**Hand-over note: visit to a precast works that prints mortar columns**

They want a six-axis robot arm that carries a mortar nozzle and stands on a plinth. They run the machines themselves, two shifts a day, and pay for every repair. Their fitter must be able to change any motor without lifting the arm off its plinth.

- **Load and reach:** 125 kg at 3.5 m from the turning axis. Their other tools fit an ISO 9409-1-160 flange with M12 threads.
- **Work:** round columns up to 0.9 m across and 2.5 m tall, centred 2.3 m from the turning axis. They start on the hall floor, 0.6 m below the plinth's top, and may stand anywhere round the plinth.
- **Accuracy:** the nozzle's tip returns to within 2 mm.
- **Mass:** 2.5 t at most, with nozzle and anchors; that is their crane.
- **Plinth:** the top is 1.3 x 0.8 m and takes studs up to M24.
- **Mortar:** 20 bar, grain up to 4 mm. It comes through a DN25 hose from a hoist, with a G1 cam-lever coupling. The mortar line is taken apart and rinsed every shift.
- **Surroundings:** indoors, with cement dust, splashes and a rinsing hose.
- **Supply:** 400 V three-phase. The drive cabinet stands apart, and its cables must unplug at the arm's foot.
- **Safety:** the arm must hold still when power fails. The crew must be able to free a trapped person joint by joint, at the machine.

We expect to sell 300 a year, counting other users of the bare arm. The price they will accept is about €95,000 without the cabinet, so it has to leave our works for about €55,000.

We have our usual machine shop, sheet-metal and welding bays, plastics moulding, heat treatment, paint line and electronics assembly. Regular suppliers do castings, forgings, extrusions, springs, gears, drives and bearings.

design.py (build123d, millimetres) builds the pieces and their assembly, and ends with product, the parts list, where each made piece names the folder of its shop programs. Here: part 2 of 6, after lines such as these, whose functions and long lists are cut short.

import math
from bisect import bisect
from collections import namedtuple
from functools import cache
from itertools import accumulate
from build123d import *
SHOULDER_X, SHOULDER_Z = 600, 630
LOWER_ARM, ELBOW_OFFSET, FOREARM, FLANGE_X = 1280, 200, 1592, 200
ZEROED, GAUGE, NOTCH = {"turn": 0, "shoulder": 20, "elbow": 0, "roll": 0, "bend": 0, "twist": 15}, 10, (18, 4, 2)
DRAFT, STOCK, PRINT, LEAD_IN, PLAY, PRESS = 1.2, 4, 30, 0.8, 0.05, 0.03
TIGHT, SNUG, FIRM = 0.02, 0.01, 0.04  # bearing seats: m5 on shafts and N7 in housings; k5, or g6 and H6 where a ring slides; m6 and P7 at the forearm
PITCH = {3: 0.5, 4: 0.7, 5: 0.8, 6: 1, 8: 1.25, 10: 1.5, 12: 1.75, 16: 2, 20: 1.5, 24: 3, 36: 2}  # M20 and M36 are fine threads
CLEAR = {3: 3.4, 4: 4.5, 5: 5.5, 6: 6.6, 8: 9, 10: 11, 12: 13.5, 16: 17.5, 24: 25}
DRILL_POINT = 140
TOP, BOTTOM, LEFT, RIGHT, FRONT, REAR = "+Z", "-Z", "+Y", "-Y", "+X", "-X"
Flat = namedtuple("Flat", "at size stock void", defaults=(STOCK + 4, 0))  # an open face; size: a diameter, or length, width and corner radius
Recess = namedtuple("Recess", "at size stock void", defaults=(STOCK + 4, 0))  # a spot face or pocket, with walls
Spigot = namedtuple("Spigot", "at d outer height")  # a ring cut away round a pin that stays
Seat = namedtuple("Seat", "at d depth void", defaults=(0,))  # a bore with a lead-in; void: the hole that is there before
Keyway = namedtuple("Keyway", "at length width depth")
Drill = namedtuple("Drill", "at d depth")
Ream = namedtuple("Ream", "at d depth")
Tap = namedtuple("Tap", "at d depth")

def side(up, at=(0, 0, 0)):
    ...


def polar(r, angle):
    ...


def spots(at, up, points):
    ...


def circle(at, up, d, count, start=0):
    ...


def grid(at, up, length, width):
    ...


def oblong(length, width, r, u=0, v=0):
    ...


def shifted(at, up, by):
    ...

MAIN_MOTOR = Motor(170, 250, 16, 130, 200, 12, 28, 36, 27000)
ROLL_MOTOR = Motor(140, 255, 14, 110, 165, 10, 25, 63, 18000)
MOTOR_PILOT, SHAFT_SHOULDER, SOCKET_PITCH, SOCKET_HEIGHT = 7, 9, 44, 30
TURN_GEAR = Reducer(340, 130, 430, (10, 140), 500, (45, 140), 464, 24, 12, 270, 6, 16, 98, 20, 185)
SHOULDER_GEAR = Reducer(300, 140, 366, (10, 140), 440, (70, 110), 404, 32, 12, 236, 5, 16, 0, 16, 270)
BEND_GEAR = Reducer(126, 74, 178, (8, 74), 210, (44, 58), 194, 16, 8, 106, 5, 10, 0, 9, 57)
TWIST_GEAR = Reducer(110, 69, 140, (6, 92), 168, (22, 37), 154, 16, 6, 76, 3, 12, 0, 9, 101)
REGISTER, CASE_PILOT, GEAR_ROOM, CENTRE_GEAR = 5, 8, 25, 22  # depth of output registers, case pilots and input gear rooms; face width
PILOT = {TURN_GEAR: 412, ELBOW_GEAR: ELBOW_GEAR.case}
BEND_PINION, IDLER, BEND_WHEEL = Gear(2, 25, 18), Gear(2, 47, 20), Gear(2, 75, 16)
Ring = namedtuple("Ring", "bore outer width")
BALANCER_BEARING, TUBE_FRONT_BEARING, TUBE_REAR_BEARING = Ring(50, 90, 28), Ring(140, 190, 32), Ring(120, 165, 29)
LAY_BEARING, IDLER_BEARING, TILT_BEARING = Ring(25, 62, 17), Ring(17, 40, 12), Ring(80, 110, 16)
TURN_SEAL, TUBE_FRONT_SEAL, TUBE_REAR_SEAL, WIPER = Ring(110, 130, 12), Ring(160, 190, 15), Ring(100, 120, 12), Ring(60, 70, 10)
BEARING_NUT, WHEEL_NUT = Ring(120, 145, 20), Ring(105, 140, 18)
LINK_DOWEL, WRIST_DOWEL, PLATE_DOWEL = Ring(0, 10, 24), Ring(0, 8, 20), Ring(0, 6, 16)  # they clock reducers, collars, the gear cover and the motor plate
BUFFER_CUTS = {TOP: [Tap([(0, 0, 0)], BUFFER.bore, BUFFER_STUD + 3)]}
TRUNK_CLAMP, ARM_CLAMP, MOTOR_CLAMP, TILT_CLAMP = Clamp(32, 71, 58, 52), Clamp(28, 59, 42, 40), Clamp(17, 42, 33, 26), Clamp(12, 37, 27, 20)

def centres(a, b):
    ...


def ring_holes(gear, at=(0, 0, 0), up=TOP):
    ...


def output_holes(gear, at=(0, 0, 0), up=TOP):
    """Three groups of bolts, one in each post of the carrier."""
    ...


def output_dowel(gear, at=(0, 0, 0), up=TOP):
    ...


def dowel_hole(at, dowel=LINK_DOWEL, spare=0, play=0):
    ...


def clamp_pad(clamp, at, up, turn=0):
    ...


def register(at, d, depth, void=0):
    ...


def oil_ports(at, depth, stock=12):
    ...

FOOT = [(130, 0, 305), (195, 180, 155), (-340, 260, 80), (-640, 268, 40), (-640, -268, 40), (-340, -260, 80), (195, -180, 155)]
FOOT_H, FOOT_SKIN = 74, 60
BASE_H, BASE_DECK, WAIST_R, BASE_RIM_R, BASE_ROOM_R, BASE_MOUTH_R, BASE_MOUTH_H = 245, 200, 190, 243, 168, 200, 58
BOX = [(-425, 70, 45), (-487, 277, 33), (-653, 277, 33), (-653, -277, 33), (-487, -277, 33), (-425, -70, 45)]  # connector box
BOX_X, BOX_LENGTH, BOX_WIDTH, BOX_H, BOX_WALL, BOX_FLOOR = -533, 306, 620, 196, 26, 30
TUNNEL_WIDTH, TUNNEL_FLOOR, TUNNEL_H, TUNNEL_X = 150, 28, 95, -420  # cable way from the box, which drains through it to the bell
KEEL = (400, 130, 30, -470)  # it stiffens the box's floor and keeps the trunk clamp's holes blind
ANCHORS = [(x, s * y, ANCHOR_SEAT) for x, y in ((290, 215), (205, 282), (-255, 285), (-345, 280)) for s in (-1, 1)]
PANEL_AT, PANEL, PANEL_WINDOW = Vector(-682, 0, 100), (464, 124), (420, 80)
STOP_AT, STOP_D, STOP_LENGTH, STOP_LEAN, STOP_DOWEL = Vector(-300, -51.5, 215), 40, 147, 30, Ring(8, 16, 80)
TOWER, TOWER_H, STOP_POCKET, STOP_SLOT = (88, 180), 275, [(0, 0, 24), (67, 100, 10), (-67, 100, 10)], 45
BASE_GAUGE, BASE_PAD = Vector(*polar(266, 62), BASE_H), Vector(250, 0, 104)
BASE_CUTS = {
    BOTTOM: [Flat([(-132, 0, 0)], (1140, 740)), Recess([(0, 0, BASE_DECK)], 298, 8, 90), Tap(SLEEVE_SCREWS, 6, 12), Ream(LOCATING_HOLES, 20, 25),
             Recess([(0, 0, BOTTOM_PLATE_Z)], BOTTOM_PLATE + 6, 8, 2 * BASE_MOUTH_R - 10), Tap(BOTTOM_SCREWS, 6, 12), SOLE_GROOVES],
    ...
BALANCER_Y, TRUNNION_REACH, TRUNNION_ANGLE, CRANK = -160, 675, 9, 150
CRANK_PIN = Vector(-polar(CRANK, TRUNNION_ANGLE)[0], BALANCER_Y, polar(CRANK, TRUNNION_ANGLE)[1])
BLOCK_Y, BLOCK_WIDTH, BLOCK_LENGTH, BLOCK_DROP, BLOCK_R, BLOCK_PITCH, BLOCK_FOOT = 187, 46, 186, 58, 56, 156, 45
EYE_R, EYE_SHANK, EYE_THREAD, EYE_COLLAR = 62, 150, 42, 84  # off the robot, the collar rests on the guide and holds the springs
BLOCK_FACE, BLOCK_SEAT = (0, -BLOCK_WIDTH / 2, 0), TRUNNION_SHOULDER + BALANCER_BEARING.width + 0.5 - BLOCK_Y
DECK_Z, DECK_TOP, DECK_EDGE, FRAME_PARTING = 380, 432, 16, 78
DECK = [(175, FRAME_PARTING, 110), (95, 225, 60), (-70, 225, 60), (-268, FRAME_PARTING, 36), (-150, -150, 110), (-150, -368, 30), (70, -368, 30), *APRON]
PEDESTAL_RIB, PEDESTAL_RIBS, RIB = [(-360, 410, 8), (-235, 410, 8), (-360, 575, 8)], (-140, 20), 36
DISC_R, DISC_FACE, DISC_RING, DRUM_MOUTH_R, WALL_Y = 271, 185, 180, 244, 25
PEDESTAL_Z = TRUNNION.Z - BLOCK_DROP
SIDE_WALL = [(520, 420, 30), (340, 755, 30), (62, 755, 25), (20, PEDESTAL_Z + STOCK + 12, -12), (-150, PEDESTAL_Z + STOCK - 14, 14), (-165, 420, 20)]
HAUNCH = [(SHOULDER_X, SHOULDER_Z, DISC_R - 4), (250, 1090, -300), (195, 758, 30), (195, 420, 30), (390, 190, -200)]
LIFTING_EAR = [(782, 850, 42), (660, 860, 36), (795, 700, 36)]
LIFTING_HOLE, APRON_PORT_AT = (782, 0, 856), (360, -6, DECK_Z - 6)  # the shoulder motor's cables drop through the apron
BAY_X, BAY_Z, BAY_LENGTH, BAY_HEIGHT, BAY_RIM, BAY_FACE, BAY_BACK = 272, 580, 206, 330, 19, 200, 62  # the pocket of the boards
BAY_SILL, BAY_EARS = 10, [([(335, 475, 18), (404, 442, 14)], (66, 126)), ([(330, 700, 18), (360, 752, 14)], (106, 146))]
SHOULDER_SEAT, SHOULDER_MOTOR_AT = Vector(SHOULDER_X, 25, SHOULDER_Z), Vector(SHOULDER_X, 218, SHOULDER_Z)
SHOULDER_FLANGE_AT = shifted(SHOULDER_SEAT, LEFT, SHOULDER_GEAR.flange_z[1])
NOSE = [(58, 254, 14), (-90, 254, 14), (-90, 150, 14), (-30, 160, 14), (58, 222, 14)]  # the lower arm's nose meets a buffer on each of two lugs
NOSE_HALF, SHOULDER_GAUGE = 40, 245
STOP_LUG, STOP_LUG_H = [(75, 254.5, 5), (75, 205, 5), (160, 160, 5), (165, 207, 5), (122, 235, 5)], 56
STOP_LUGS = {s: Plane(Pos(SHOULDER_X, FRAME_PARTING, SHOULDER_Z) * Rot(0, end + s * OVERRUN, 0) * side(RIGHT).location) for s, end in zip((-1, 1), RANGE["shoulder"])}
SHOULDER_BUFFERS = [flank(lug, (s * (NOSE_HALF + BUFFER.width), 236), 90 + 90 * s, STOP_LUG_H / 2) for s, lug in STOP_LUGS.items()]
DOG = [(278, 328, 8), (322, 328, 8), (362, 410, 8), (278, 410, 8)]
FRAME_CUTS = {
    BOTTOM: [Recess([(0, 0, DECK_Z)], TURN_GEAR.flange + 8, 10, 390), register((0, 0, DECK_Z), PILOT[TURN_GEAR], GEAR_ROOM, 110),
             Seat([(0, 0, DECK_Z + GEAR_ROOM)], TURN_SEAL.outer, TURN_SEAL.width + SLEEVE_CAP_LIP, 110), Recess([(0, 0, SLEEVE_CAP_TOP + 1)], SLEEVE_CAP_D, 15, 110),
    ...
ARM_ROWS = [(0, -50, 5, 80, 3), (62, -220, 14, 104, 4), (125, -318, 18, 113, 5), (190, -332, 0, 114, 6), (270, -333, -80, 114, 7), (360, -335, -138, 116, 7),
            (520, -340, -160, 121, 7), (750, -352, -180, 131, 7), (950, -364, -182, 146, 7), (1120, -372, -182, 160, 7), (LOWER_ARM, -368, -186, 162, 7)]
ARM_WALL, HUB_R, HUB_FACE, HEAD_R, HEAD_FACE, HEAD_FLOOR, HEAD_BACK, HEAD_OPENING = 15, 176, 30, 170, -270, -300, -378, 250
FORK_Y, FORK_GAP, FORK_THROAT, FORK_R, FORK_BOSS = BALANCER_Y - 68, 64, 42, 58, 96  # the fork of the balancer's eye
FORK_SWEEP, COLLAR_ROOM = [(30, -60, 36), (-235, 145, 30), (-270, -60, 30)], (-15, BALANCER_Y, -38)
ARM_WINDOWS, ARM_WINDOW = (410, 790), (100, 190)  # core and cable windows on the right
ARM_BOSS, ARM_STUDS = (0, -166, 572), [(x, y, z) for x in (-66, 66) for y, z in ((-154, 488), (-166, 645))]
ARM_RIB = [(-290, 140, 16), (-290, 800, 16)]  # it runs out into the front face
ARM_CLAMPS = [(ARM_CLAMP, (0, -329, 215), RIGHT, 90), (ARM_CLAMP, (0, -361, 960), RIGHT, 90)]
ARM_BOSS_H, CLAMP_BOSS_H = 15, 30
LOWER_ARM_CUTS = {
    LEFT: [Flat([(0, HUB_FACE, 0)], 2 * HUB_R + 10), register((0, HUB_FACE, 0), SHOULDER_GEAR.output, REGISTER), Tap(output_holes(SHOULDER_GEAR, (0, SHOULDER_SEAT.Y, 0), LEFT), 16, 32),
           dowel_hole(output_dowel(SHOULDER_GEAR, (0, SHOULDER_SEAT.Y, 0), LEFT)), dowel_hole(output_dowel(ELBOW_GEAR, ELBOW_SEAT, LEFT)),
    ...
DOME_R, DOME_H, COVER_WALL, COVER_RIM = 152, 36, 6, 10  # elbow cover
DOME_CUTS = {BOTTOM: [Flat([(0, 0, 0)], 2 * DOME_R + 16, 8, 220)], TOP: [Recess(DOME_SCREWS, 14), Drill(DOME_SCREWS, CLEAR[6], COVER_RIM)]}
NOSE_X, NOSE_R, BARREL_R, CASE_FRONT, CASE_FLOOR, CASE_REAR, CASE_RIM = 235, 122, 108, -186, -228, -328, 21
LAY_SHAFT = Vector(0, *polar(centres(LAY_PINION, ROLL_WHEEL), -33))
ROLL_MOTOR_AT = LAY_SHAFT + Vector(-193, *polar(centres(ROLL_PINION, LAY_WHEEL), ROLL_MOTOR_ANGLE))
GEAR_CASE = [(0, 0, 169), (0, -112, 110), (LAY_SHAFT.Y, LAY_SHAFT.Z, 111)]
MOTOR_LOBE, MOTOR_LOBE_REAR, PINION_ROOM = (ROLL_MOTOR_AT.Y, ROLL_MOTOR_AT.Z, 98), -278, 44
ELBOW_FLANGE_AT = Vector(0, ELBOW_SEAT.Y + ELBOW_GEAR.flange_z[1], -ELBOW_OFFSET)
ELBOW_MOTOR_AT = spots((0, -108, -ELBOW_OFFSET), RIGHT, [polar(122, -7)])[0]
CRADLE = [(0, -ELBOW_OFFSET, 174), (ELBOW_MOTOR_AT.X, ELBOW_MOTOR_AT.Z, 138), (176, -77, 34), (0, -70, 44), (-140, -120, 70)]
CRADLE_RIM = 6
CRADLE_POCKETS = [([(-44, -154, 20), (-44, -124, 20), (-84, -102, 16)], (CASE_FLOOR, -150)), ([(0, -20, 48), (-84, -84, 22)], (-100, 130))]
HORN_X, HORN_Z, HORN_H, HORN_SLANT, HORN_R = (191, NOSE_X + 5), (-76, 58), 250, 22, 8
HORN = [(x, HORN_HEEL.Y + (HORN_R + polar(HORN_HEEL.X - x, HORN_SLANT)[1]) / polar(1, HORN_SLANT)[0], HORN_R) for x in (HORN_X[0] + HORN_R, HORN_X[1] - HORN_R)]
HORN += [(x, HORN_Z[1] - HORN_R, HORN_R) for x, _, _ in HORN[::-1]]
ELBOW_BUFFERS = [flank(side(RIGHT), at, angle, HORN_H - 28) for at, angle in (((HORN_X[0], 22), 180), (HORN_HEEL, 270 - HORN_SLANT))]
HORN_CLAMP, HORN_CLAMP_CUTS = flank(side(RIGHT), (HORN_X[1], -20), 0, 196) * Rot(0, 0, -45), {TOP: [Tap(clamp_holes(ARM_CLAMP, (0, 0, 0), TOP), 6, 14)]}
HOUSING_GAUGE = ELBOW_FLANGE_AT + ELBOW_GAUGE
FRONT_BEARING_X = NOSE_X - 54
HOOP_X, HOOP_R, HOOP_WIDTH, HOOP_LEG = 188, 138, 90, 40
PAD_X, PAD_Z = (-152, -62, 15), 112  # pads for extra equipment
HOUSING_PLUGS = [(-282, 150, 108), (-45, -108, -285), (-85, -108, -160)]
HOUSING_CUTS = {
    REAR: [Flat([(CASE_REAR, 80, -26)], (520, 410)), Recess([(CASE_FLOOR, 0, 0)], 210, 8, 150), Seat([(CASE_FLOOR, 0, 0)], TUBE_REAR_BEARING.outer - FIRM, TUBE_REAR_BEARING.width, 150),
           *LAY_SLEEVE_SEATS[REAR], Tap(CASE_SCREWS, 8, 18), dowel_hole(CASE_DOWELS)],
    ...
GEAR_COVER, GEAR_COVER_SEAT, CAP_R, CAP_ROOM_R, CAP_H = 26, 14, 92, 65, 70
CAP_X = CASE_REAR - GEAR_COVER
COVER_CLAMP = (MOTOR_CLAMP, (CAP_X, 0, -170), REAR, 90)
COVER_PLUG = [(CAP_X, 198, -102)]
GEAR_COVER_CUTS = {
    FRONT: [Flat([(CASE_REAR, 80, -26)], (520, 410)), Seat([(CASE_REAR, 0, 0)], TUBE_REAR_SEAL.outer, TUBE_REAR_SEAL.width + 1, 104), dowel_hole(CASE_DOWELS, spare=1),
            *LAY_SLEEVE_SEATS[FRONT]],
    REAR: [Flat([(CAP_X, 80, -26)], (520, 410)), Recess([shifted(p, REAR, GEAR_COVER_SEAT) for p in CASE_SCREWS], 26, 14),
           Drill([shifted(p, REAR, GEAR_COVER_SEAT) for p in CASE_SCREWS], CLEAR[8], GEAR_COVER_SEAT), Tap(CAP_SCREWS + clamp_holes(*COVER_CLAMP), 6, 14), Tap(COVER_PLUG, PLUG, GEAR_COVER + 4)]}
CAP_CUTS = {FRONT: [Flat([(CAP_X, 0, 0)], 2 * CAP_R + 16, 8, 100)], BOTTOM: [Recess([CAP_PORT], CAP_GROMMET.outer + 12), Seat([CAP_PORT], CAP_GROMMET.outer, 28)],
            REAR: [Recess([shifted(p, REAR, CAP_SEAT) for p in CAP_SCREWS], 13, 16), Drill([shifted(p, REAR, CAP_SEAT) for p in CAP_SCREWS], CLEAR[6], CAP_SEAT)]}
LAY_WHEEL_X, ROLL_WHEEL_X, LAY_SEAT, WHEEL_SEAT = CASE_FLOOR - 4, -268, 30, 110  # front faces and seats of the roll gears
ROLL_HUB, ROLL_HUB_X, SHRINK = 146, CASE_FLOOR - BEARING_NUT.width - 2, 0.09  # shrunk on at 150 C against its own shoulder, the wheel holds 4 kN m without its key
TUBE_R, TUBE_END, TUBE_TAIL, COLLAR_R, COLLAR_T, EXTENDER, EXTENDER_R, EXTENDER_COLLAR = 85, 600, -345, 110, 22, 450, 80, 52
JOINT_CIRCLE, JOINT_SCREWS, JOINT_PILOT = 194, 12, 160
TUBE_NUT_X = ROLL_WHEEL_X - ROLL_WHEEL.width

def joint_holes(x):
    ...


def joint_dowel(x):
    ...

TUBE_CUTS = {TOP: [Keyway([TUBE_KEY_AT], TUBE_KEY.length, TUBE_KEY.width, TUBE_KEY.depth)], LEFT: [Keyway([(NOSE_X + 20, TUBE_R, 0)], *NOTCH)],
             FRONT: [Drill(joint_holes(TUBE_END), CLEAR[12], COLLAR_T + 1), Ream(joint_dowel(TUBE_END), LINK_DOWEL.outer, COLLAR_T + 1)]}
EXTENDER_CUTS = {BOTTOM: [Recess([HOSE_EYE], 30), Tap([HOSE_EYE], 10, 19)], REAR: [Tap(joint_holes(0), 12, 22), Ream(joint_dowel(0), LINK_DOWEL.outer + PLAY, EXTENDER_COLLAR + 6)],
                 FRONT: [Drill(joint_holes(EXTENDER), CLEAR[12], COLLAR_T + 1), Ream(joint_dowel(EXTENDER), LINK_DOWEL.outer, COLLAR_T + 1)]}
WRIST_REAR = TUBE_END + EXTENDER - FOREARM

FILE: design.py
# Rows: x, half height, half width, fullness.
WRIST_ROWS = [(WRIST_REAR - 6, 110, 110, 2), (-480, 111, 111, 2), (-440, 114, 116, 2.1), (-395, 128, 136, 3), (-345, 131, 148, 4), (-285, 126, 149, 4.5), (-215, 108, 140, 4.5)]
CHEEK = [(0, 0, 122), (-230, 31, 76), (-335, 56, 40), (-335, -56, 40), (-230, -31, 76)]
CHEEK_IN, CHEEK_FLOOR, CHEEK_FACE, CHEEK_RIM, THROAT_X, WRIST_COVER = 88, 112, 155, 15, -280, 16
WRIST_PAD, WRIST_PLUGS = (-404, 116), [(-75, 135, -115), (-180, 135, -108)]
# A lug on the tilt housing meets a damper in the right cheek at each end of the bend
DAMPER, DAMPER_STUD, DAMPER_FACE, DAMPER_R, DAMPER_ANGLE, TILT_LUG = Ring(20, 40, 11), 18, 92, 84, 152, 48
DAMPERS = spots((0, -CHEEK_FLOOR, 0), RIGHT, [polar(DAMPER_R, s * DAMPER_ANGLE) for s in (1, -1)])
BEND_GAUGE, TWIST_GAUGE = Vector(DAMPER_R, -CHEEK_FLOOR, 0), 92
IDLER_X = [-centres(IDLER, BEND_WHEEL), -centres(IDLER, BEND_WHEEL) - centres(IDLER, IDLER)]
BEND_MOTOR_AT = Vector(IDLER_X[1] - centres(BEND_PINION, IDLER), CHEEK_FLOOR, 0)
IDLER_SEATS, IDLER_FOOT, IDLER_ROOT, IDLER_BOSS = [Vector(x, CHEEK_FLOOR, 0) for x in IDLER_X], 20, 21, 81
# The bend motor's plate is centred on the rear idler pin's collar, which fixes the pinion's mesh, and clocked by a dowel. It covers the tunnel's milled mouth
MOTOR_TUNNEL, TUNNEL_MOUTH, TUNNEL_LIP, TRAIN_Y = 110, 103, 14, 144
MOTOR_PLATE, PLATE_CORNER, PLATE_OFFSET, IDLER_COLLAR = (156, 146, 12), 22, 10, 24
PLATE_SCREWS = [BEND_MOTOR_AT + (x, 0, s * z) for x, z in ((-60, 44), (-22, 64), (26, 64), (68, 36)) for s in (-1, 1)]
PLATE_DOWEL_AT = BEND_MOTOR_AT + (0, 0, 64)
CHEEK_SCREWS = [Vector(x, 0, z) + side(RIGHT).from_local_coords(polar(r - CHEEK_RIM / 2, a)) for (x, z, r), turns in zip(CHEEK, ((-85, -30, 30, 85), (93,), (140,), (220,), (267,))) for a in turns]
CHEEK_SCREWS += [Vector(-115, 0, s * 107) for s in (-1, 1)]
CHEEK_CLAMP = (TILT_CLAMP, (-185, -CHEEK_FLOOR, 0), RIGHT)
TIE_BAR, TIE_BAR_Z = (20, 146), -22
TIE_BAR_SCREWS = grid((WRIST_REAR + 14, 0, TIE_BAR_Z), REAR, 130, 0)
WRIST_CUTS = {
    LEFT: [Flat([(-130, CHEEK_FACE, 0)], (520, 260)), Recess([(0, CHEEK_FLOOR, 0)], BEND_GEAR.flange + 2, 8, 160), register((0, CHEEK_FLOOR, 0), BEND_GEAR.case, 26, 160),
           Tap(ring_holes(BEND_GEAR, (0, CHEEK_FLOOR, 0), LEFT), 8, 17), Recess(IDLER_SEATS, 44), Ream(IDLER_SEATS, IDLER_FOOT, IDLER_ROOT),
           Recess([BEND_MOTOR_AT + (PLATE_OFFSET, 0, 0)], (MOTOR_PLATE[0] + 4, MOTOR_PLATE[1] + 4, 13)), Tap(PLATE_SCREWS, 6, 10), dowel_hole([PLATE_DOWEL_AT], PLATE_DOWEL),
           Recess([shifted(BEND_MOTOR_AT, RIGHT, TUNNEL_LIP + 1)], (TUNNEL_MOUTH, TUNNEL_MOUTH), TUNNEL_LIP + 1), Tap([p + (0, CHEEK_FACE, 0) for p in CHEEK_SCREWS], 6, 13)],
    RIGHT: [Flat([(-130, -CHEEK_FACE, 0)], (520, 260)), Recess([(0, -CHEEK_FLOOR, 0)], 130, 8, 98), Seat([(0, -CHEEK_FLOOR, 0)], TILT_BEARING.outer - TIGHT, TILT_BEARING.width + 0.5, 98),
            Tap([p - (0, CHEEK_FACE, 0) for p in CHEEK_SCREWS], 6, 13), *clamp_pad(*CHEEK_CLAMP),
            Recess([*DAMPERS, BEND_GAUGE], 28), Tap(DAMPERS, DAMPER.bore, CHEEK_FLOOR - DAMPER_FACE + 3), Ream([BEND_GAUGE], GAUGE, CHEEK_FLOOR - DAMPER_FACE + 1)],
    BOTTOM: [cut for at in WRIST_PLUGS for cut in oil_ports([at], 17)],
    REAR: [Flat([(WRIST_REAR, 0, 0)], 236, 8, 100), register((WRIST_REAR, 0, 0), JOINT_PILOT, 14, 100), Tap(joint_holes(WRIST_REAR), 12, 22), Tap(TIE_BAR_SCREWS, 5, 11),
           dowel_hole(joint_dowel(WRIST_REAR), spare=1, play=PLAY)]}
WRIST_COVER_SEAT = 10
WRIST_COVER_CUTS = {RIGHT: [Flat([(-130, 0, 0)], (520, 260))],
                    LEFT: [Recess([p + (0, WRIST_COVER_SEAT, 0) for p in CHEEK_SCREWS], 12), Drill([p + (0, WRIST_COVER_SEAT, 0) for p in CHEEK_SCREWS], CLEAR[6], WRIST_COVER_SEAT)]}
TILT_REAR, TILT_FRONT, TILT_SIDE = -120, 125, 73
TILT_LUG_AT = Vector(DAMPER_R - 4, 2 - DAMPER_FACE, 0)
TILT_ROWS = [(TILT_REAR - 6, 70, 70, 5), (-75, 76, 78, 6), (0, 78, 79, 6), (60, 78, 78, 5), (95, 83, 82, 2.4), (TILT_FRONT + 6, 85, 85, 2)]
BEND_SEAT, TWIST_SEAT = Vector(0, TILT_SIDE - REGISTER, 0), Vector(TILT_FRONT + TWIST_GEAR.flange_z[1], 0, 0)
JOURNAL_BORE, JOURNAL_PILOT, JOURNAL_HEAD, JOURNAL_CIRCLE = 48, 77, Ring(0, 90, 6), 64
HOOD, HOOD_H, HOOD_SEAT = 136, 80, 70  # cover of the twist motor
HOOD_SCREWS, JOURNAL_SCREWS = circle((TILT_REAR, 0, 0), REAR, 151, 4, 45), circle(-BEND_SEAT, RIGHT, JOURNAL_CIRCLE, 6, 30)
TILT_TUNNEL = [(35, 37, 18), *oblong(MOTOR_TUNNEL, MOTOR_TUNNEL, 22)[1:3], (35, -37, 18)]  # on the left it leaves 15 of thread for the bend bolts
CABLE_WAY = (24, 22, 6, -50)  # beside the twist motor, from the journal to the plugs under the hood
TILT_CUTS = {
    FRONT: [Flat([(TILT_FRONT, 0, 0)], 220, 8, 100), register((TILT_FRONT, 0, 0), TWIST_GEAR.case, 57, 108), Tap(ring_holes(TWIST_GEAR, (TILT_FRONT, 0, 0), FRONT), 6, 13),
            Ream([(TILT_FRONT, 0, -TWIST_GAUGE)], GAUGE, 14)],
    REAR: [Flat([(TILT_REAR, 0, 0)], 200, 8, 100), Tap(HOOD_SCREWS, 5, 13)],
    LEFT: [Recess([(0, TILT_SIDE, 0)], BEND_GEAR.case + 4, 14), register((0, TILT_SIDE, 0), BEND_GEAR.output, REGISTER), Tap(output_holes(BEND_GEAR, BEND_SEAT, LEFT), BEND_GEAR.bolt, 19),
           dowel_hole(output_dowel(BEND_GEAR, BEND_SEAT, LEFT), WRIST_DOWEL)],
    RIGHT: [Recess([(0, -TILT_SIDE, 0)], 110, 14), Seat([(0, -TILT_SIDE, 0)], JOURNAL_PILOT, REGISTER), Seat([-BEND_SEAT], JOURNAL_BORE, 15),
            Tap(JOURNAL_SCREWS, 6, 15), Recess([(DAMPER_R, 3 - DAMPER_FACE, 0)], 22), Ream([(DAMPER_R, 3 - DAMPER_FACE, 0)], GAUGE, 11)]}
HOOD_CUTS = {FRONT: [Flat([(TILT_REAR, 0, 0)], 200, 8, 80)],
             REAR: [Recess([shifted(p, REAR, HOOD_SEAT) for p in HOOD_SCREWS], 14, 12), Drill([shifted(p, REAR, HOOD_SEAT) for p in HOOD_SCREWS], CLEAR[5], HOOD_SEAT)]}

# ---------------------------------------------------------------- tool flange (ISO 9409-1-160-11-M12) and nozzle
FLANGE_D, FLANGE_RIM, FLANGE_CIRCLE, FLANGE_PILOT, FLANGE_PILOT_DEPTH, DOWEL = 200, 22, 160, 100, 8, 12
FLANGE_HOLES = circle((FLANGE_X, 0, 0), FRONT, FLANGE_CIRCLE, 12, 90)
FLANGE_BOLTS = output_holes(TWIST_GEAR, (FLANGE_X - FLANGE_PILOT_DEPTH - TWIST_GEAR.bolt, 0, 0), REAR)
FLANGE_CUTS = {FRONT: [Recess(FLANGE_BOLTS, 20, 13), Drill(FLANGE_BOLTS, CLEAR[TWIST_GEAR.bolt], 19), Tap(FLANGE_HOLES[1:], 12, FLANGE_RIM + 4), Ream(FLANGE_HOLES[:1], DOWEL, 12),
                       Ream(circle((FLANGE_X, 0, 0), FRONT, 2 * TWIST_GAUGE, 1, 270 - ZEROED["twist"]), GAUGE, FLANGE_RIM + 1)],
               REAR: [dowel_hole(output_dowel(TWIST_GEAR, TWIST_SEAT, REAR), WRIST_DOWEL)]}
TOOL_PLATE_D, TOOL_PLATE, STEM_D, STAY_D, STAY_Z, STEM = 210, 10, 30, 10, 50, 88
SADDLE, SADDLE_Z = (12, 40, 140), -8
PIPE_D, PIPE_WALL, PIPE_Z = 33.7, 3.2, (-300, 240)  # DN25
PIPE_THREAD, PIPE_MAJOR, PIPE_PITCH = 20, 33.25, 2.309  # G1, ISO 228
PIPE_X = FLANGE_X + TOOL_PLATE + STEM + SADDLE[0] + PIPE_D / 2
COUPLING, FERRULE, HOSE_D, MORTAR_BORE, HOSE_RISE, HOSE_BEND = 100, 65, 44, 25, 130, (700, 28)
TOOL_PLATE_CUTS = {FRONT: [Drill([p + (TOOL_PLATE, 0, 0) for p in FLANGE_HOLES[1::2]], CLEAR[12], TOOL_PLATE + 1), Ream([FLANGE_HOLES[0] + (TOOL_PLATE, 0, 0)], DOWEL, TOOL_PLATE + 1)]}


# ================================================================ shapes that several pieces share
def belt(wheels, grow=0):
    """The face inside a band laid anticlockwise round circles (u, v, radius); a negative radius hollows the outline."""
    wheels = [(Vector(u, v), r + grow) for u, v, r in wheels]
    runs = []
    for (a, ra), (b, rb) in zip(wheels, wheels[1:] + wheels[:1]):
        normal = (b - a).normalized().rotate(Axis.Z, -math.degrees(math.acos((ra - rb) / (b - a).length)))
        runs.append((a + normal * ra, b + normal * rb))
    edges = []
    for (start, end), (following, _) in zip(runs, runs[1:] + runs[:1]):
        edges += [Edge.make_line(start, end), Edge.make_tangent_arc(end, end - start, following)]
    return Face(Wire(edges))


def slab(outline, plane, low, high):
    return Solid.extrude(plane.offset(low) * outline, plane.z_dir * (high - low))


def rod(d, plane, low, high):
    return Solid.make_cylinder(d / 2, high - low, plane.offset(low))


def pillow(outline, plane, above, below=0, edge=0, draft=DRAFT):
    """A cast or forged block, drafted away from the plane to both sides, with rounded edges."""
    with BuildPart() as block:
        for height in filter(None, (above, -below)):
            face = Plane.XY * outline
            extrude(face if height > 0 else -face, amount=abs(height), taper=draft)
            if edge:
                fillet(block.edges().group_by(Axis.Z)[-1 if height > 0 else 0], edge)
    return block.part.solid().moved(plane.location)


def blend(part, solids, radius):
    """Adds solids to the part that is being built, with a fillet along their seams."""
    add(solids)
    fillet(part.edges(Select.NEW), radius)


def section_of(profile):
    """A half section through (radius, height) points; a third number rounds that corner."""
    with BuildSketch(Plane.XZ) as half:
        with BuildLine():
            Polyline(*[p[:2] for p in profile], close=True)
        make_face()
        for p in profile:
            if len(p) > 2:
                fillet(half.vertices().sort_by_distance((*p[:2], 0))[0], p[2])
    return half.sketch


def turned(profile, plane=Plane.XY):
    with BuildPart() as round_part:
        revolve(section_of(profile), Axis.Z)
    return round_part.part.solid().moved(plane.location)


def roof(plane, low, high, reach=600, draft=DRAFT):
    """All between two faces across the plane's x that are drafted away from it along its z."""
    lean = reach * math.tan(math.radians(draft))
    corners = [(low, 0), (low + lean, -reach), (high - lean, -reach), (high, 0), (high - lean, reach), (low + lean, reach)]
    return Solid.extrude(Face(Wire.make_polygon([(u, -2 * reach, w) for u, w in corners])), (0, 4 * reach, 0)).moved(plane.location)


def loft_section(x, y0, y1, half, n):
    """A full oval across X, drafted toward +Z and -Z; n is 2 for an ellipse and 7 for a rounded box."""
    y, wide, edges = (y0 + y1) / 2, (y1 - y0) / 2, []
    lean = half * math.tan(math.radians(DRAFT)) * min(n - 2, 1)
    for high in (half, -half):
        turns = [k * math.pi / 400 for k in range(401)]
        rise = [abs(math.sin(t)) ** (2 / n) if 0 < k < 400 else 0 for k, t in enumerate(turns)]
        fine = [Vector(x, y + (wide - lean * r) * math.copysign(abs(math.cos(t)) ** (2 / n), math.cos(t)), high * r) for t, r in zip(turns, rise)]
        run = [0, *accumulate((b - a).length for a, b in zip(fine, fine[1:]))]
        marks = [(bisect(run, s := run[-1] * k / 16) - 1, s) for k in range(1, 16)]
        points = [fine[0], *(fine[i] + (fine[i + 1] - fine[i]) * ((s - run[i]) / (run[i + 1] - run[i])) for i, s in marks), fine[-1]]
        ways = [Vector(0, -lean, way * high).normalized() * (run[-1] / 16) for way in (1, -1)]
        edges.append(Edge.make_spline(points, ways, parameters=list(range(17)), scale=False))
    return Wire(edges)


def lofted(rows, plane, count=24):
    """A smooth body along the plane's x through rows (x, y0, y1, half height, n), on curves that never overshoot them."""
    steps = [math.hypot(b[0] - a[0], max(abs(v - u) for u, v in zip(a[1:4], b[1:4]))) for a, b in zip(rows, rows[1:])]
    rates = [[(v - u) / h for u, v in zip(a, b)] for a, b, h in zip(rows, rows[1:], steps)]
    slopes = [rates[0], *([2 * p * q / (p + q) if p * q > 0 else 0 for p, q in zip(a, b)] for a, b in zip(rates, rates[1:])), rates[-1]]
    sections = []
    for i in range(count):
        s, k = i * sum(steps) / (count - 1), 0
        while k < len(steps) - 1 and s > steps[k]:
            s, k = s - steps[k], k + 1
        t, h = s / steps[k], steps[k]
        row = [(1 + 2 * t) * (1 - t) ** 2 * a + t * (1 - t) ** 2 * h * p + t * t * (3 - 2 * t) * b + t * t * (t - 1) * h * q
               for a, b, p, q in zip(rows[k], rows[k + 1], slopes[k], slopes[k + 1])]
        sections.append(plane * loft_section(*row))
    return Solid.make_loft(sections)

def drill_tip(d):
    return d / 2 / math.tan(math.radians(DRILL_POINT / 2)) if d <= 25 else 0


def tap_drill(d):
    return round((d - PITCH[d]) * 20) / 20


def cutter(cut):
    """What a machined feature takes away, with its face on z = 0."""
    if isinstance(cut, (Flat, Recess)):
        return slab(belt(oblong(*(*cut.size, 11)[:3])), Plane.XY, 0, cut.stock) if isinstance(cut.size, tuple) else rod(cut.size, Plane.XY, 0, cut.stock)
    if isinstance(cut, Keyway):
        return slab(belt([(s * (cut.length - cut.width) / 2, 0, cut.width / 2) for s in (1, -1)]), Plane.XY, -cut.depth, 1)
    r = cut.d / 2
    if isinstance(cut, Spigot):
        return turned([(r, 0), (cut.outer / 2, 0), (cut.outer / 2, cut.height), (r - LEAD_IN, cut.height), (r, cut.height - LEAD_IN)])
    if isinstance(cut, Seat):
        return turned([(0, -cut.depth), (r, -cut.depth), (r, -LEAD_IN), (r + LEAD_IN, 0), (0, 0)])
    if isinstance(cut, Drill):
        return turned([(0, -cut.depth - drill_tip(cut.d)), (r, -cut.depth), (r, 0), (0, 0)])
    pilot, deep = (tap_drill(cut.d), cut.depth + 3 * PITCH[cut.d]) if isinstance(cut, Tap) else (cut.d - 0.3, cut.depth + 2)
    return turned([(0, -deep - drill_tip(pilot)), (pilot / 2, -deep), (pilot / 2, -cut.depth), (r, -cut.depth), (r, 0), (0, 0)])


def machine(cuts, places=(Location(),)):
    """Cuts the listed faces, seats and holes into the part that is being built; they count from each of the places."""
    for up, features in cuts.items():
        for cut in features:
            tool = cutter(cut)
            add([tool.moved(place * side(up, at).location) for place in places for at in cut.at], mode=Mode.SUBTRACT)


# ================================================================ castings and forgings: the skin as cast, the cored rooms, and the machined piece
@cache
def base_skin():
    floor = Plane.XY.offset(-STOCK)
    with BuildPart() as skin:
        add(pillow(belt(FOOT), floor, FOOT_H + STOCK, edge=12))
        blend(skin, pillow(belt(BOX, 4), floor, BOX_H + 2 * STOCK), 12)
        add(turned([(0, 40), (275, 40), (275, FOOT_H - 2), (WAIST_R, 100, 40), (WAIST_R, 160, 40), (BASE_RIM_R, 198, 10), (BASE_RIM_R - 1, BASE_H + STOCK), (0, BASE_H + STOCK)]))
        blend(skin, pillow(belt(oblong(420, TUNNEL_WIDTH + 50, 30, -310)), floor, TUNNEL_H + 30, edge=22), 8)
        add(pillow(belt(oblong(*TOWER, 18, STOP_AT.X, STOP_AT.Y)), floor, TOWER_H + STOCK, edge=5))
        lip = side(TOP, (STOP_AT.X, STOP_AT.Y, TOWER_H + 1))
        add(slab(belt(STOP_POCKET), side(FRONT, STOP_AT), -STOP_SLOT, STOP_SLOT) & roof(lip, -STOP_SLOT / 2, STOP_SLOT / 2), mode=Mode.SUBTRACT)
        add(pillow(belt([(BASE_GAUGE.X, BASE_GAUGE.Y, 16), (BASE_GAUGE.X * 0.8, BASE_GAUGE.Y * 0.8, 24)]), Plane.XY.offset(195), BASE_H + STOCK - 195))
        add(pillow(belt(oblong(80, 100, 12, BASE_PAD.X - 40 + 0.8)), Plane.XY.offset(FOOT_H - 8), 58, edge=5))
    return skin.part


@cache
def base_room():
    """The bell and the hollow foot, open below, and the cable tunnel to the connector box, which is open above."""
    with BuildPart() as room:
        add([slab(outline, Plane.XY, -50, FOOT_H - FOOT_SKIN) for outline in (belt([*FOOT[:3], *FOOT[5:]], -48), belt(oblong(340, 400, 30, -470)))])
        add([rod(110, side(TOP, (x, y, 0)), -STOCK, FOOT_H) for x, y, _ in ANCHORS], mode=Mode.SUBTRACT)
        add(slab(belt(oblong(*KEEL)), Plane.XY, -STOCK, FOOT_H), mode=Mode.SUBTRACT)
        add(turned([(0, 0), (BASE_MOUTH_R, 0), (BASE_MOUTH_R, BASE_MOUTH_H, 16), (BASE_ROOM_R, 92, 24), (BASE_ROOM_R, BASE_DECK - STOCK, 8), (45, BASE_DECK - STOCK), (45, BASE_H + 40), (0, BASE_H + 40)]))
        add(slab(belt(oblong(TUNNEL_WIDTH, TUNNEL_H - TUNNEL_FLOOR, 15, 0, (TUNNEL_H + TUNNEL_FLOOR) / 2)), side(FRONT), TUNNEL_X, -100))
        add(slab(belt(BOX, -BOX_WALL), Plane.XY, BOX_FLOOR, BOX_H + 40))
        add(slab(belt(oblong(*PANEL_WINDOW, 15)), side(REAR, PANEL_AT), -2 * BOX_WALL, 45))
    return room.part


def make_base():
    with BuildPart() as base:
        add(base_skin())
        add(base_room(), mode=Mode.SUBTRACT)
        machine(BASE_CUTS)
    return base.part


@cache
def frame_skin():
    parting = side(RIGHT, (0, FRAME_PARTING, 0))
    far = BALANCER_Y - BLOCK_Y + 2
    with BuildPart() as deck:
        add(slab(belt(DECK), Plane.XY, DECK_Z - 20, DECK_TOP + 1))
        fillet(deck.edges().group_by(Axis.Z)[-1], DECK_EDGE)
        add(roof(Plane((0, FRAME_PARTING, 0), x_dir=(0, 0, 1), z_dir=(0, 1, 0)), DECK_Z - 9, DECK_TOP), mode=Mode.INTERSECT)
    with BuildPart() as skin:
        add(pillow(belt(HAUNCH), parting, 0, DISC_FACE - FRAME_PARTING - 1, edge=20))
        blend(skin, pillow(belt(oblong(BAY_LENGTH + 6, BAY_HEIGHT + 6, 22, BAY_X, BAY_Z)), parting, 0, BAY_FACE + STOCK - FRAME_PARTING), 10)
        add(turned([(0, FRAME_PARTING), (DISC_R, FRAME_PARTING), (DISC_R - 3, DISC_FACE + 7, 24), (226, DISC_FACE + 7, 6), (220, DISC_FACE), (184, DISC_FACE), (176, 200, 12),
                    (134, 202, 10), (126, SHOULDER_MOTOR_AT.Y + STOCK), (0, SHOULDER_MOTOR_AT.Y + STOCK)], side(LEFT, (SHOULDER_X, 0, SHOULDER_Z))))
        add(pillow(belt(LIFTING_EAR), parting, 0, 104, edge=12))
        add(pillow(belt(SIDE_WALL), parting, FRAME_PARTING - WALL_Y, edge=6))
        add(pillow(belt(DOG), parting, FRAME_PARTING - WALL_Y, edge=3))
        add([pillow(belt([(s * u, v, r) for u, v, r in STOP_LUG][::s]), lug, STOP_LUG_H) for s, lug in STOP_LUGS.items()])
        add(deck.part)
        add(pillow(belt([(55, 420, 25), (14, PEDESTAL_Z + STOCK - 14, 14), (-148, PEDESTAL_Z + STOCK - 14, 14), (-143, 420, 25)]), side(RIGHT, (0, far, 0)), 50, edge=6))
        add([slab(belt(PEDESTAL_RIB), side(FRONT), x - RIB / 2, x + RIB / 2) for x in PEDESTAL_RIBS])
    return skin.part


@cache
def frame_rooms():
    with BuildPart() as middle:
        add(turned([(0, DECK_Z - 70), (PILOT[TURN_GEAR] / 2 - STOCK, DECK_Z - 70), (PILOT[TURN_GEAR] / 2 - STOCK, DECK_Z + GEAR_ROOM - STOCK), (58, DECK_Z + GEAR_ROOM - STOCK),
                    (58, 560, 50), (0, 560)]))
    bay = slab(belt(oblong(BAY_LENGTH - 2 * BAY_RIM, BAY_HEIGHT - 2 * BAY_RIM - BAY_SILL, 20, BAY_X, BAY_Z + BAY_SILL / 2)), side(RIGHT), -BAY_FACE - 50, -BAY_BACK - STOCK)
    shoulder = turned([(0, -PRINT), (DRUM_MOUTH_R, -PRINT), (DRUM_MOUTH_R, WALL_Y - 7), (SHOULDER_GEAR.flange / 2 + 4, WALL_Y - 4),
                       (SHOULDER_GEAR.flange / 2 + 4, SHOULDER_FLANGE_AT.Y - STOCK), (SHOULDER_GEAR.case / 2 - STOCK, SHOULDER_FLANGE_AT.Y - STOCK),
                       (SHOULDER_GEAR.case / 2 - STOCK, 168), (165, 176), (115, 180), (100, 186), (61, 186), (61, 270), (0, 270)], side(LEFT, (SHOULDER_X, 0, SHOULDER_Z)))
    bay += [slab(belt(outline), side(RIGHT), -high, -low) for outline, (low, high) in BAY_EARS]
    return [middle.part, bay, shoulder, rod(36, side(LEFT, LIFTING_HOLE), 40, 220)]


def make_frame():
    with BuildPart() as frame:
        add(frame_skin())
        add(frame_rooms(), mode=Mode.SUBTRACT)
        machine(FRAME_CUTS)
        machine(BUFFER_CUTS, SHOULDER_BUFFERS)
    return frame.part


ALONG_ARM = Plane((0, 0, 0), x_dir=(0, 0, 1), z_dir=(-1, 0, 0))
ACROSS_ARM = side(FRONT)


@cache
def lower_arm_skin():
    with BuildPart() as fork:
        add(slab(belt([(CRANK_PIN.X, CRANK_PIN.Z, FORK_R), (0, -12, 28), (0, 190, 40)]), side(RIGHT), -20, 20 - FORK_Y))
        add(roof(ACROSS_ARM, FORK_Y - 2, -56), mode=Mode.INTERSECT)
    with BuildPart() as skin:
        add(lofted(ARM_ROWS, ALONG_ARM, 26))
        blend(skin, turned([(0, -60), (70, -60), (120, -50, 60), (HUB_R, -15, 20), (HUB_R, HUB_FACE + 6), (0, HUB_FACE + 6)], side(LEFT)), 12)
        add(turned([(0, HEAD_BACK - 6), (HEAD_R - 12, HEAD_BACK - 6), (HEAD_R, HEAD_BACK + 14, 20), (HEAD_R, -200), (0, -200)], side(LEFT, (0, 0, LOWER_ARM))))
        add(fork.part)
        add([pillow(belt(NOSE), ACROSS_ARM, NOSE_HALF, NOSE_HALF, edge=6), pillow(belt(ARM_RIB), ACROSS_ARM, 130, edge=10)])
        blend(skin, turned([(0, -12), (62, -12), (34, ARM_BOSS_H - 1, 6), (0, ARM_BOSS_H)], side(LEFT, (0, ARM_BOSS[1], ARM_BOSS[2]))), 10)
        add([turned([(0, -20), (22, -20), (16, 1, 3), (0, 1)], side(LEFT, at)) for at in ARM_STUDS])
        x, y, z = ARM_STUDS[-1]
        add(pillow(belt(oblong(20, 22, 6, y - 13, z)), ACROSS_ARM, x, x))
    return skin.part


@cache
def lower_arm_rooms():
    head = side(LEFT, (0, 0, LOWER_ARM))
    rows = [(128, -290, -36, 84, 5), (190, -314, -42, 97, 5.5), (275, -317, -108, 99, 6)] + [(z, y0 + ARM_WALL, y1 - ARM_WALL, half - ARM_WALL, 6) for z, y0, y1, half, _ in ARM_ROWS[5:-1]]
    with BuildPart() as room:
        add(lofted(rows + [(1215, -354, -200, 100, 5)], ALONG_ARM, 22))
        add(slab(belt([(-22, 24, 20), (-22, 60, 20), (-60, 150, 20), (-88, 150, 22), (-88, 68, 22)]), ACROSS_ARM, -80, 70))
        add(slab(belt([(-80, 76, 22), (-80, 140, 22), (-215, 140, 22), (-165, 88, 22)]), ACROSS_ARM, -35, 68))
        add(turned([(0, -40), (92, -40, 12), (92, 6, 12), (0, 6)], side(LEFT)))
        add(rod(2 * (HEAD_R + 8 + ARM_WALL), head, HEAD_FLOOR - STOCK, 0), mode=Mode.SUBTRACT)
        add([*[rod(90, side(LEFT, clamp[1]), -STOCK, CLAMP_BOSS_H) for clamp in ARM_CLAMPS], *[rod(36, side(LEFT, at), -32, 20) for at in ARM_STUDS]], mode=Mode.SUBTRACT)
        add(rod(HEAD_OPENING, head, HEAD_BACK - 50, HEAD_FLOOR - STOCK))
        add([slab(belt(oblong(*ARM_WINDOW, 45, 0, z)), side(RIGHT), 300, 400) for z in ARM_WINDOWS])
    with BuildPart() as scoop:
        add(rod(2 * (HEAD_R + 8), head, HEAD_FACE + STOCK, -130))
        add(slab(belt(oblong(2 * (HEAD_R + 8), HEAD_R + 8, 6)), head, HEAD_FACE + STOCK, -130))
        add(rod(78, head, HEAD_FLOOR - STOCK, -130))
    with BuildPart() as gap:
        add(slab(belt(FORK_SWEEP), side(RIGHT, (0, BALANCER_Y, 0)), -FORK_GAP / 2, FORK_GAP / 2))
        add([rod(FORK_BOSS, side(up, CRANK_PIN), FORK_THROAT / 2, FORK_GAP) for up in (LEFT, RIGHT)], mode=Mode.SUBTRACT)
        add(rod(EYE_COLLAR + 30, side(LEFT, COLLAR_ROOM), -EYE_COLLAR / 2 - 6, EYE_COLLAR / 2 + 6))
    return [room.part, scoop.part, gap.part]


def make_lower_arm():
    with BuildPart() as arm:
        add(lower_arm_skin())
        for room in lower_arm_rooms():
            add(room, mode=Mode.SUBTRACT)
        machine(LOWER_ARM_CUTS)
    return arm.part


def elbow_cover_skin():
    crown = HEAD_OPENING / 2
    return turned([(0, -STOCK), (DOME_R, -STOCK), (DOME_R - 1, COVER_RIM + 2, 3), (crown + 1, COVER_RIM + 2, 3), (crown - 9, DOME_H, 16), (0, DOME_H)])


def elbow_cover_room():
    r = HEAD_OPENING / 2 - 3
    return turned([(0, -PRINT), (r - 2, -PRINT), (r, -STOCK), (r - 11, DOME_H - COVER_WALL, 11), (0, DOME_H - COVER_WALL)])


def make_elbow_cover():
    with BuildPart() as cover:
        add(elbow_cover_skin())
        add(elbow_cover_room(), mode=Mode.SUBTRACT)
        machine(DOME_CUTS)
    return cover.part


@cache
def arm_housing_skin():
    parting = side(RIGHT)
    with BuildPart() as case:
        add(slab(belt([*GEAR_CASE, MOTOR_LOBE]), side(FRONT), MOTOR_LOBE_REAR - 2, CASE_FRONT + 2))
        fillet(case.edges().filter_by(Plane.YZ), 20)
        add(roof(parting, MOTOR_LOBE_REAR, CASE_FRONT), mode=Mode.INTERSECT)
        add(slab(belt(GEAR_CASE), side(FRONT), CASE_REAR - 6, CASE_FLOOR))
    with BuildPart() as skin:
        add(turned([(0, CASE_FLOOR), (135, CASE_FLOOR), (135, CASE_FRONT - 6), (BARREL_R, CASE_FRONT + 14, 30), (BARREL_R, 50, 80), (NOSE_R, 105, 60), (NOSE_R, NOSE_X + 6), (0, NOSE_X + 6)], side(FRONT)))
        blend(skin, [pillow(belt(oblong(36, 70, 12, x, PAD_Z + STOCK - 35)), parting, 68, 68, edge=8) for x in PAD_X], 6)
        blend(skin, pillow(belt(oblong(HOOP_WIDTH - 2, 36, 14, HOOP_X, -25)), parting, HOOP_R + STOCK, HOOP_R + STOCK), 8)
        add(case.part)
        add(pillow(belt(CRADLE), parting, STOCK - ELBOW_FLANGE_AT.Y, CRADLE_RIM + STOCK, edge=4))
        add(pillow(belt([(HOUSING_GAUGE.X, HOUSING_GAUGE.Z, 18), (-54, -343, 26)]), parting, STOCK - ELBOW_FLANGE_AT.Y))
        add(pillow(belt(HORN), parting, HORN_H))
        add(turned([(0, -70), (26, -70), (24, STOCK, 3), (0, STOCK)], side(LEFT, HOUSING_PLUGS[0])))
    return skin.part


@cache
def arm_housing_rooms():
    with BuildPart() as gears:
        add(slab(belt(GEAR_CASE, -CASE_RIM), side(FRONT), CASE_REAR - 60, CASE_FLOOR + 3))
        add([rod(200, side(REAR), 0, STOCK - CASE_FLOOR), rod(90, side(REAR, LAY_SHAFT), 0, STOCK - CASE_FLOOR)], mode=Mode.SUBTRACT)
        add(rod(PINION_ROOM, side(REAR, ROLL_MOTOR_AT), MOTOR_PILOT, ROLL_MOTOR.stub + 5))
        add([slab(belt(outline), side(FRONT), *ends) for outline, ends in CRADLE_POCKETS])
        add(turned([(0, CASE_REAR), (76, CASE_REAR), (76, -180), (90, -150), (90, 140), (87, 160), (87, NOSE_X + 70), (0, NOSE_X + 70)], side(FRONT)))
    with BuildPart() as pocket:
        floor = -ELBOW_MOTOR_AT.Y - STOCK
        add(slab(belt(oblong(MAIN_MOTOR.side + 14, MAIN_MOTOR.side + 14, 18, ELBOW_MOTOR_AT.X, ELBOW_MOTOR_AT.Z)), side(RIGHT), -60, floor))
        add(slab(belt([(60, -170, 30), (-85, -185, 45), (-35, -245, 82), (60, -272, 30)]), side(RIGHT), -60, floor))
    return [gears.part, pocket.part]


def make_arm_housing():
    with BuildPart() as housing:
        add(arm_housing_skin())
        add(arm_housing_rooms(), mode=Mode.SUBTRACT)
        machine(HOUSING_CUTS)
        machine(BUFFER_CUTS, ELBOW_BUFFERS)
        machine(HORN_CLAMP_CUTS, [HORN_CLAMP])
    return housing.part


GEAR_COVER_FOOT, CAP_FOOT, HOOD_FOOT = (side(REAR, (x + STOCK, 0, 0)) for x in (CASE_REAR, CAP_X, TILT_REAR))
WRIST_COVER_FOOT, BLOCK_PARTING = side(LEFT, (0, -STOCK, 0)), side(RIGHT, shifted(BLOCK_FACE, RIGHT, 2))


def gear_cover_skin():
    return pillow(belt(GEAR_CASE), side(FRONT, GEAR_COVER_FOOT.origin), 0, GEAR_COVER + 2 * STOCK, edge=20)


def gear_cover_room():
    with BuildPart() as room:
        add(pillow(belt(GEAR_CASE, -CASE_RIM - 8), side(FRONT, GEAR_COVER_FOOT.origin), PRINT, GEAR_COVER - 4, edge=5))
        for (_, y, z), r in (((0, 0, 0), 86), (LAY_SHAFT, 56), (COVER_CLAMP[1], 28), (COVER_PLUG[0], 24)):
            add(Solid.make_cone(r, r + 3, GEAR_COVER, side(REAR, GEAR_COVER_FOOT.origin + (0, y, z))), mode=Mode.SUBTRACT)
        add(Solid.make_cone(56, 54, GEAR_COVER + PRINT, GEAR_COVER_FOOT))
    return room.part


def make_gear_cover():
    with BuildPart() as cover:
        add(gear_cover_skin())
        add(gear_cover_room(), mode=Mode.SUBTRACT)
        machine(GEAR_COVER_CUTS)
    return cover.part


def rear_cap_skin():
    return turned([(0, 0), (CAP_R, 0), (CAP_R - 4, CAP_H + STOCK, 16), (0, CAP_H + STOCK)], CAP_FOOT)


def rear_cap_room():
    roof_h = CAP_H + STOCK - COVER_WALL
    return turned([(0, -PRINT), (CAP_ROOM_R - 1, -PRINT), (CAP_ROOM_R, 0), (CAP_ROOM_R - 3, roof_h, 12), (0, roof_h)], CAP_FOOT)


def make_rear_cap():
    with BuildPart() as cap:
        add(rear_cap_skin())
        add(rear_cap_room(), mode=Mode.SUBTRACT)
        machine(CAP_CUTS)
    return cap.part


# The forearm tube from its tail: seal land, the wheel's thread and seat, the bearings' thread and two seats, and the front seal land
TUBE_STEPS = [(TUBE_REAR_SEAL.bore, TUBE_TAIL), (WHEEL_NUT.bore, TUBE_NUT_X - 22), (WHEEL_SEAT + SHRINK, TUBE_NUT_X + 5), (BEARING_NUT.bore, ROLL_HUB_X), (TUBE_REAR_BEARING.bore + FIRM, CASE_FLOOR + 5),
              (126, CASE_FLOOR + 45), (TUBE_FRONT_BEARING.bore + FIRM, FRONT_BEARING_X - 10), (TUBE_FRONT_SEAL.bore, FRONT_BEARING_X + TUBE_FRONT_BEARING.width), (0, NOSE_X + 8)]
TUBE_SEATS = [p for (before, _), (d, x), (_, end) in zip([(0, 0), *TUBE_STEPS], TUBE_STEPS, TUBE_STEPS[1:]) for p in ((d / 2 - 1, x), (d / 2, x + 1), (d / 2, end)) if p[0] > before / 2]
TUBE_BORE = [(36, TUBE_TAIL - 70), (36, -230), (46, -170), (46, 230), (68, 300), (68, TUBE_END + 70)]
EXTENDER_BORE = 132

def make_forearm_tube():
    with BuildPart() as tube:
        add(turned([(0, TUBE_TAIL), *TUBE_SEATS, (TUBE_R, NOSE_X + 8), (TUBE_R, TUBE_END - COLLAR_T), (COLLAR_R, TUBE_END - COLLAR_T), (COLLAR_R, TUBE_END), *joint_spigot(TUBE_END)], side(FRONT)))
        add(turned([(0, TUBE_BORE[0][1]), *TUBE_BORE, (0, TUBE_BORE[-1][1])], side(FRONT)), mode=Mode.SUBTRACT)
        machine(TUBE_CUTS)
    return tube.part


def joint_spigot(x):
    r = (JOINT_PILOT - PLAY) / 2
    return [(r, x), (r, x + REGISTER - 1), (r - 1, x + REGISTER), (0, x + REGISTER)]


def make_extender():
    with BuildPart() as extender:
        add(turned([(0, REGISTER + 1), (JOINT_PILOT / 2, REGISTER + 1), (JOINT_PILOT / 2, 1), (JOINT_PILOT / 2 + 1, 0), (COLLAR_R, 0), (COLLAR_R, EXTENDER_COLLAR), (EXTENDER_R, EXTENDER_COLLAR + 8, 12),
                    (EXTENDER_R, EXTENDER - COLLAR_T), (COLLAR_R, EXTENDER - COLLAR_T), (COLLAR_R, EXTENDER), *joint_spigot(EXTENDER)], side(FRONT)))
        add(rod(EXTENDER_BORE, side(FRONT), -1, EXTENDER + 10), mode=Mode.SUBTRACT)
        machine(EXTENDER_CUTS)
    return extender.part


@cache
def wrist_skin():
    with BuildPart() as skin:
        add(lofted([(x, -high, high, wide, n) for x, high, wide, n in WRIST_ROWS], side(RIGHT)))
        blend(skin, pillow(belt(CHEEK, 3), side(RIGHT), CHEEK_FACE + STOCK, CHEEK_FACE + STOCK), 6)
        add([pillow(belt(oblong(38, 30, 8, WRIST_PAD[0], s * WRIST_PAD[1])), side(RIGHT), 30, 30, edge=5) for s in (1, -1)])
    return skin.part


@cache
def wrist_rooms():
    with BuildPart() as inside:
        add([slab(belt(CHEEK, -CHEEK_RIM), side(RIGHT), *ends) for ends in ((CHEEK_FLOOR + STOCK, CHEEK_FACE + 40), (-CHEEK_FACE - 40, -CHEEK_FLOOR - STOCK))])
        for size, corner, start in ((MOTOR_TUNNEL, 22, TUNNEL_LIP - CHEEK_FLOOR), (TUNNEL_MOUTH - 2 * STOCK, 8, -CHEEK_FACE)):
            add(slab(belt(oblong(size, size, corner, BEND_MOTOR_AT.X)), side(RIGHT), start, CHEEK_FACE))
        add(turned([(0, WRIST_REAR - 70), (54, WRIST_REAR - 70), (54, WRIST_REAR + 36), (94, WRIST_REAR + 50, 10), (98, -420), (104, -385, 20), (90, -312, 20), (0, -312)], side(FRONT)))
        add([rod(BEND_GEAR.case - 2 * STOCK, side(LEFT), CHEEK_IN, CHEEK_FACE), rod(TILT_BEARING.outer - 10, side(RIGHT), DAMPER_FACE, CHEEK_FACE)])
    with BuildPart() as throat:
        add(slab(belt(oblong(170 - THROAT_X, 2 * CHEEK_IN, 25, (170 + THROAT_X) / 2)), Plane.XY, -170, 170))
        add(rod(2 * CHEEK[0][2] + 20, side(RIGHT), 0, DAMPER_FACE))
        add([turned([(0, IDLER_BOSS), (18, IDLER_BOSS, 3), (24, CHEEK_IN), (0, CHEEK_IN)], side(LEFT, (x, 0, 0))) for x in IDLER_X], mode=Mode.SUBTRACT)
        add(slab(belt(oblong(MOTOR_TUNNEL + 28, MOTOR_TUNNEL + 28, 36, BEND_MOTOR_AT.X)), side(RIGHT), -CHEEK_FACE, CHEEK_FACE), mode=Mode.SUBTRACT)
    return [inside.part, throat.part]


def make_wrist_housing():
    with BuildPart() as wrist:
        add(wrist_skin())
        for room in wrist_rooms():
            add(room, mode=Mode.SUBTRACT)
        machine(WRIST_CUTS)
    return wrist.part


def wrist_cover_skin():
    return pillow(belt(CHEEK), WRIST_COVER_FOOT, WRIST_COVER + STOCK, edge=6)


def wrist_cover_room():
    return pillow(belt(CHEEK, -CHEEK_RIM - 1), WRIST_COVER_FOOT, WRIST_COVER + STOCK - COVER_WALL, PRINT, edge=5)


def make_wrist_cover():
    with BuildPart() as cover:
        add(wrist_cover_skin())
        add(wrist_cover_room(), mode=Mode.SUBTRACT)
        machine(WRIST_COVER_CUTS)
    return cover.part


@cache
def tilt_skin():
    with BuildPart() as skin:
        add(lofted([(x, -high, high, wide, n) for x, high, wide, n in TILT_ROWS], side(RIGHT)))
        add(pillow(belt(oblong(TILT_LUG, TILT_LUG, 6, TILT_LUG_AT.X)), side(RIGHT), -TILT_LUG_AT.Y))
        add(pillow(belt(oblong(32, 34, 6, TILT_FRONT - 12, 4 - TWIST_GAUGE)), side(RIGHT), 14, 14, edge=4))
    return skin.part


def tilt_room():
    return slab(belt(TILT_TUNNEL), side(FRONT), TILT_REAR - 50, TILT_FRONT + 50) + slab(belt(oblong(*CABLE_WAY)), side(FRONT), TILT_REAR - 50, 0)


def make_tilt_housing():
    with BuildPart() as housing:
        add(tilt_skin())
        add(tilt_room(), mode=Mode.SUBTRACT)
        machine(TILT_CUTS)
    return housing.part


def hood_skin():
    return pillow(belt(oblong(HOOD + 2, HOOD + 2, 34)), HOOD_FOOT, HOOD_H + STOCK, edge=12)


def hood_room():
    return pillow(belt(oblong(MOTOR_TUNNEL, MOTOR_TUNNEL, 22)), HOOD_FOOT, HOOD_H + STOCK - 8, PRINT, edge=8) + pillow(belt(oblong(*CABLE_WAY)), HOOD_FOOT, HOOD_H / 2, PRINT, edge=4)


def make_motor_hood():
    with BuildPart() as hood:
        add(hood_skin())
        add(hood_room(), mode=Mode.SUBTRACT)
        machine(HOOD_CUTS)
    return hood.part
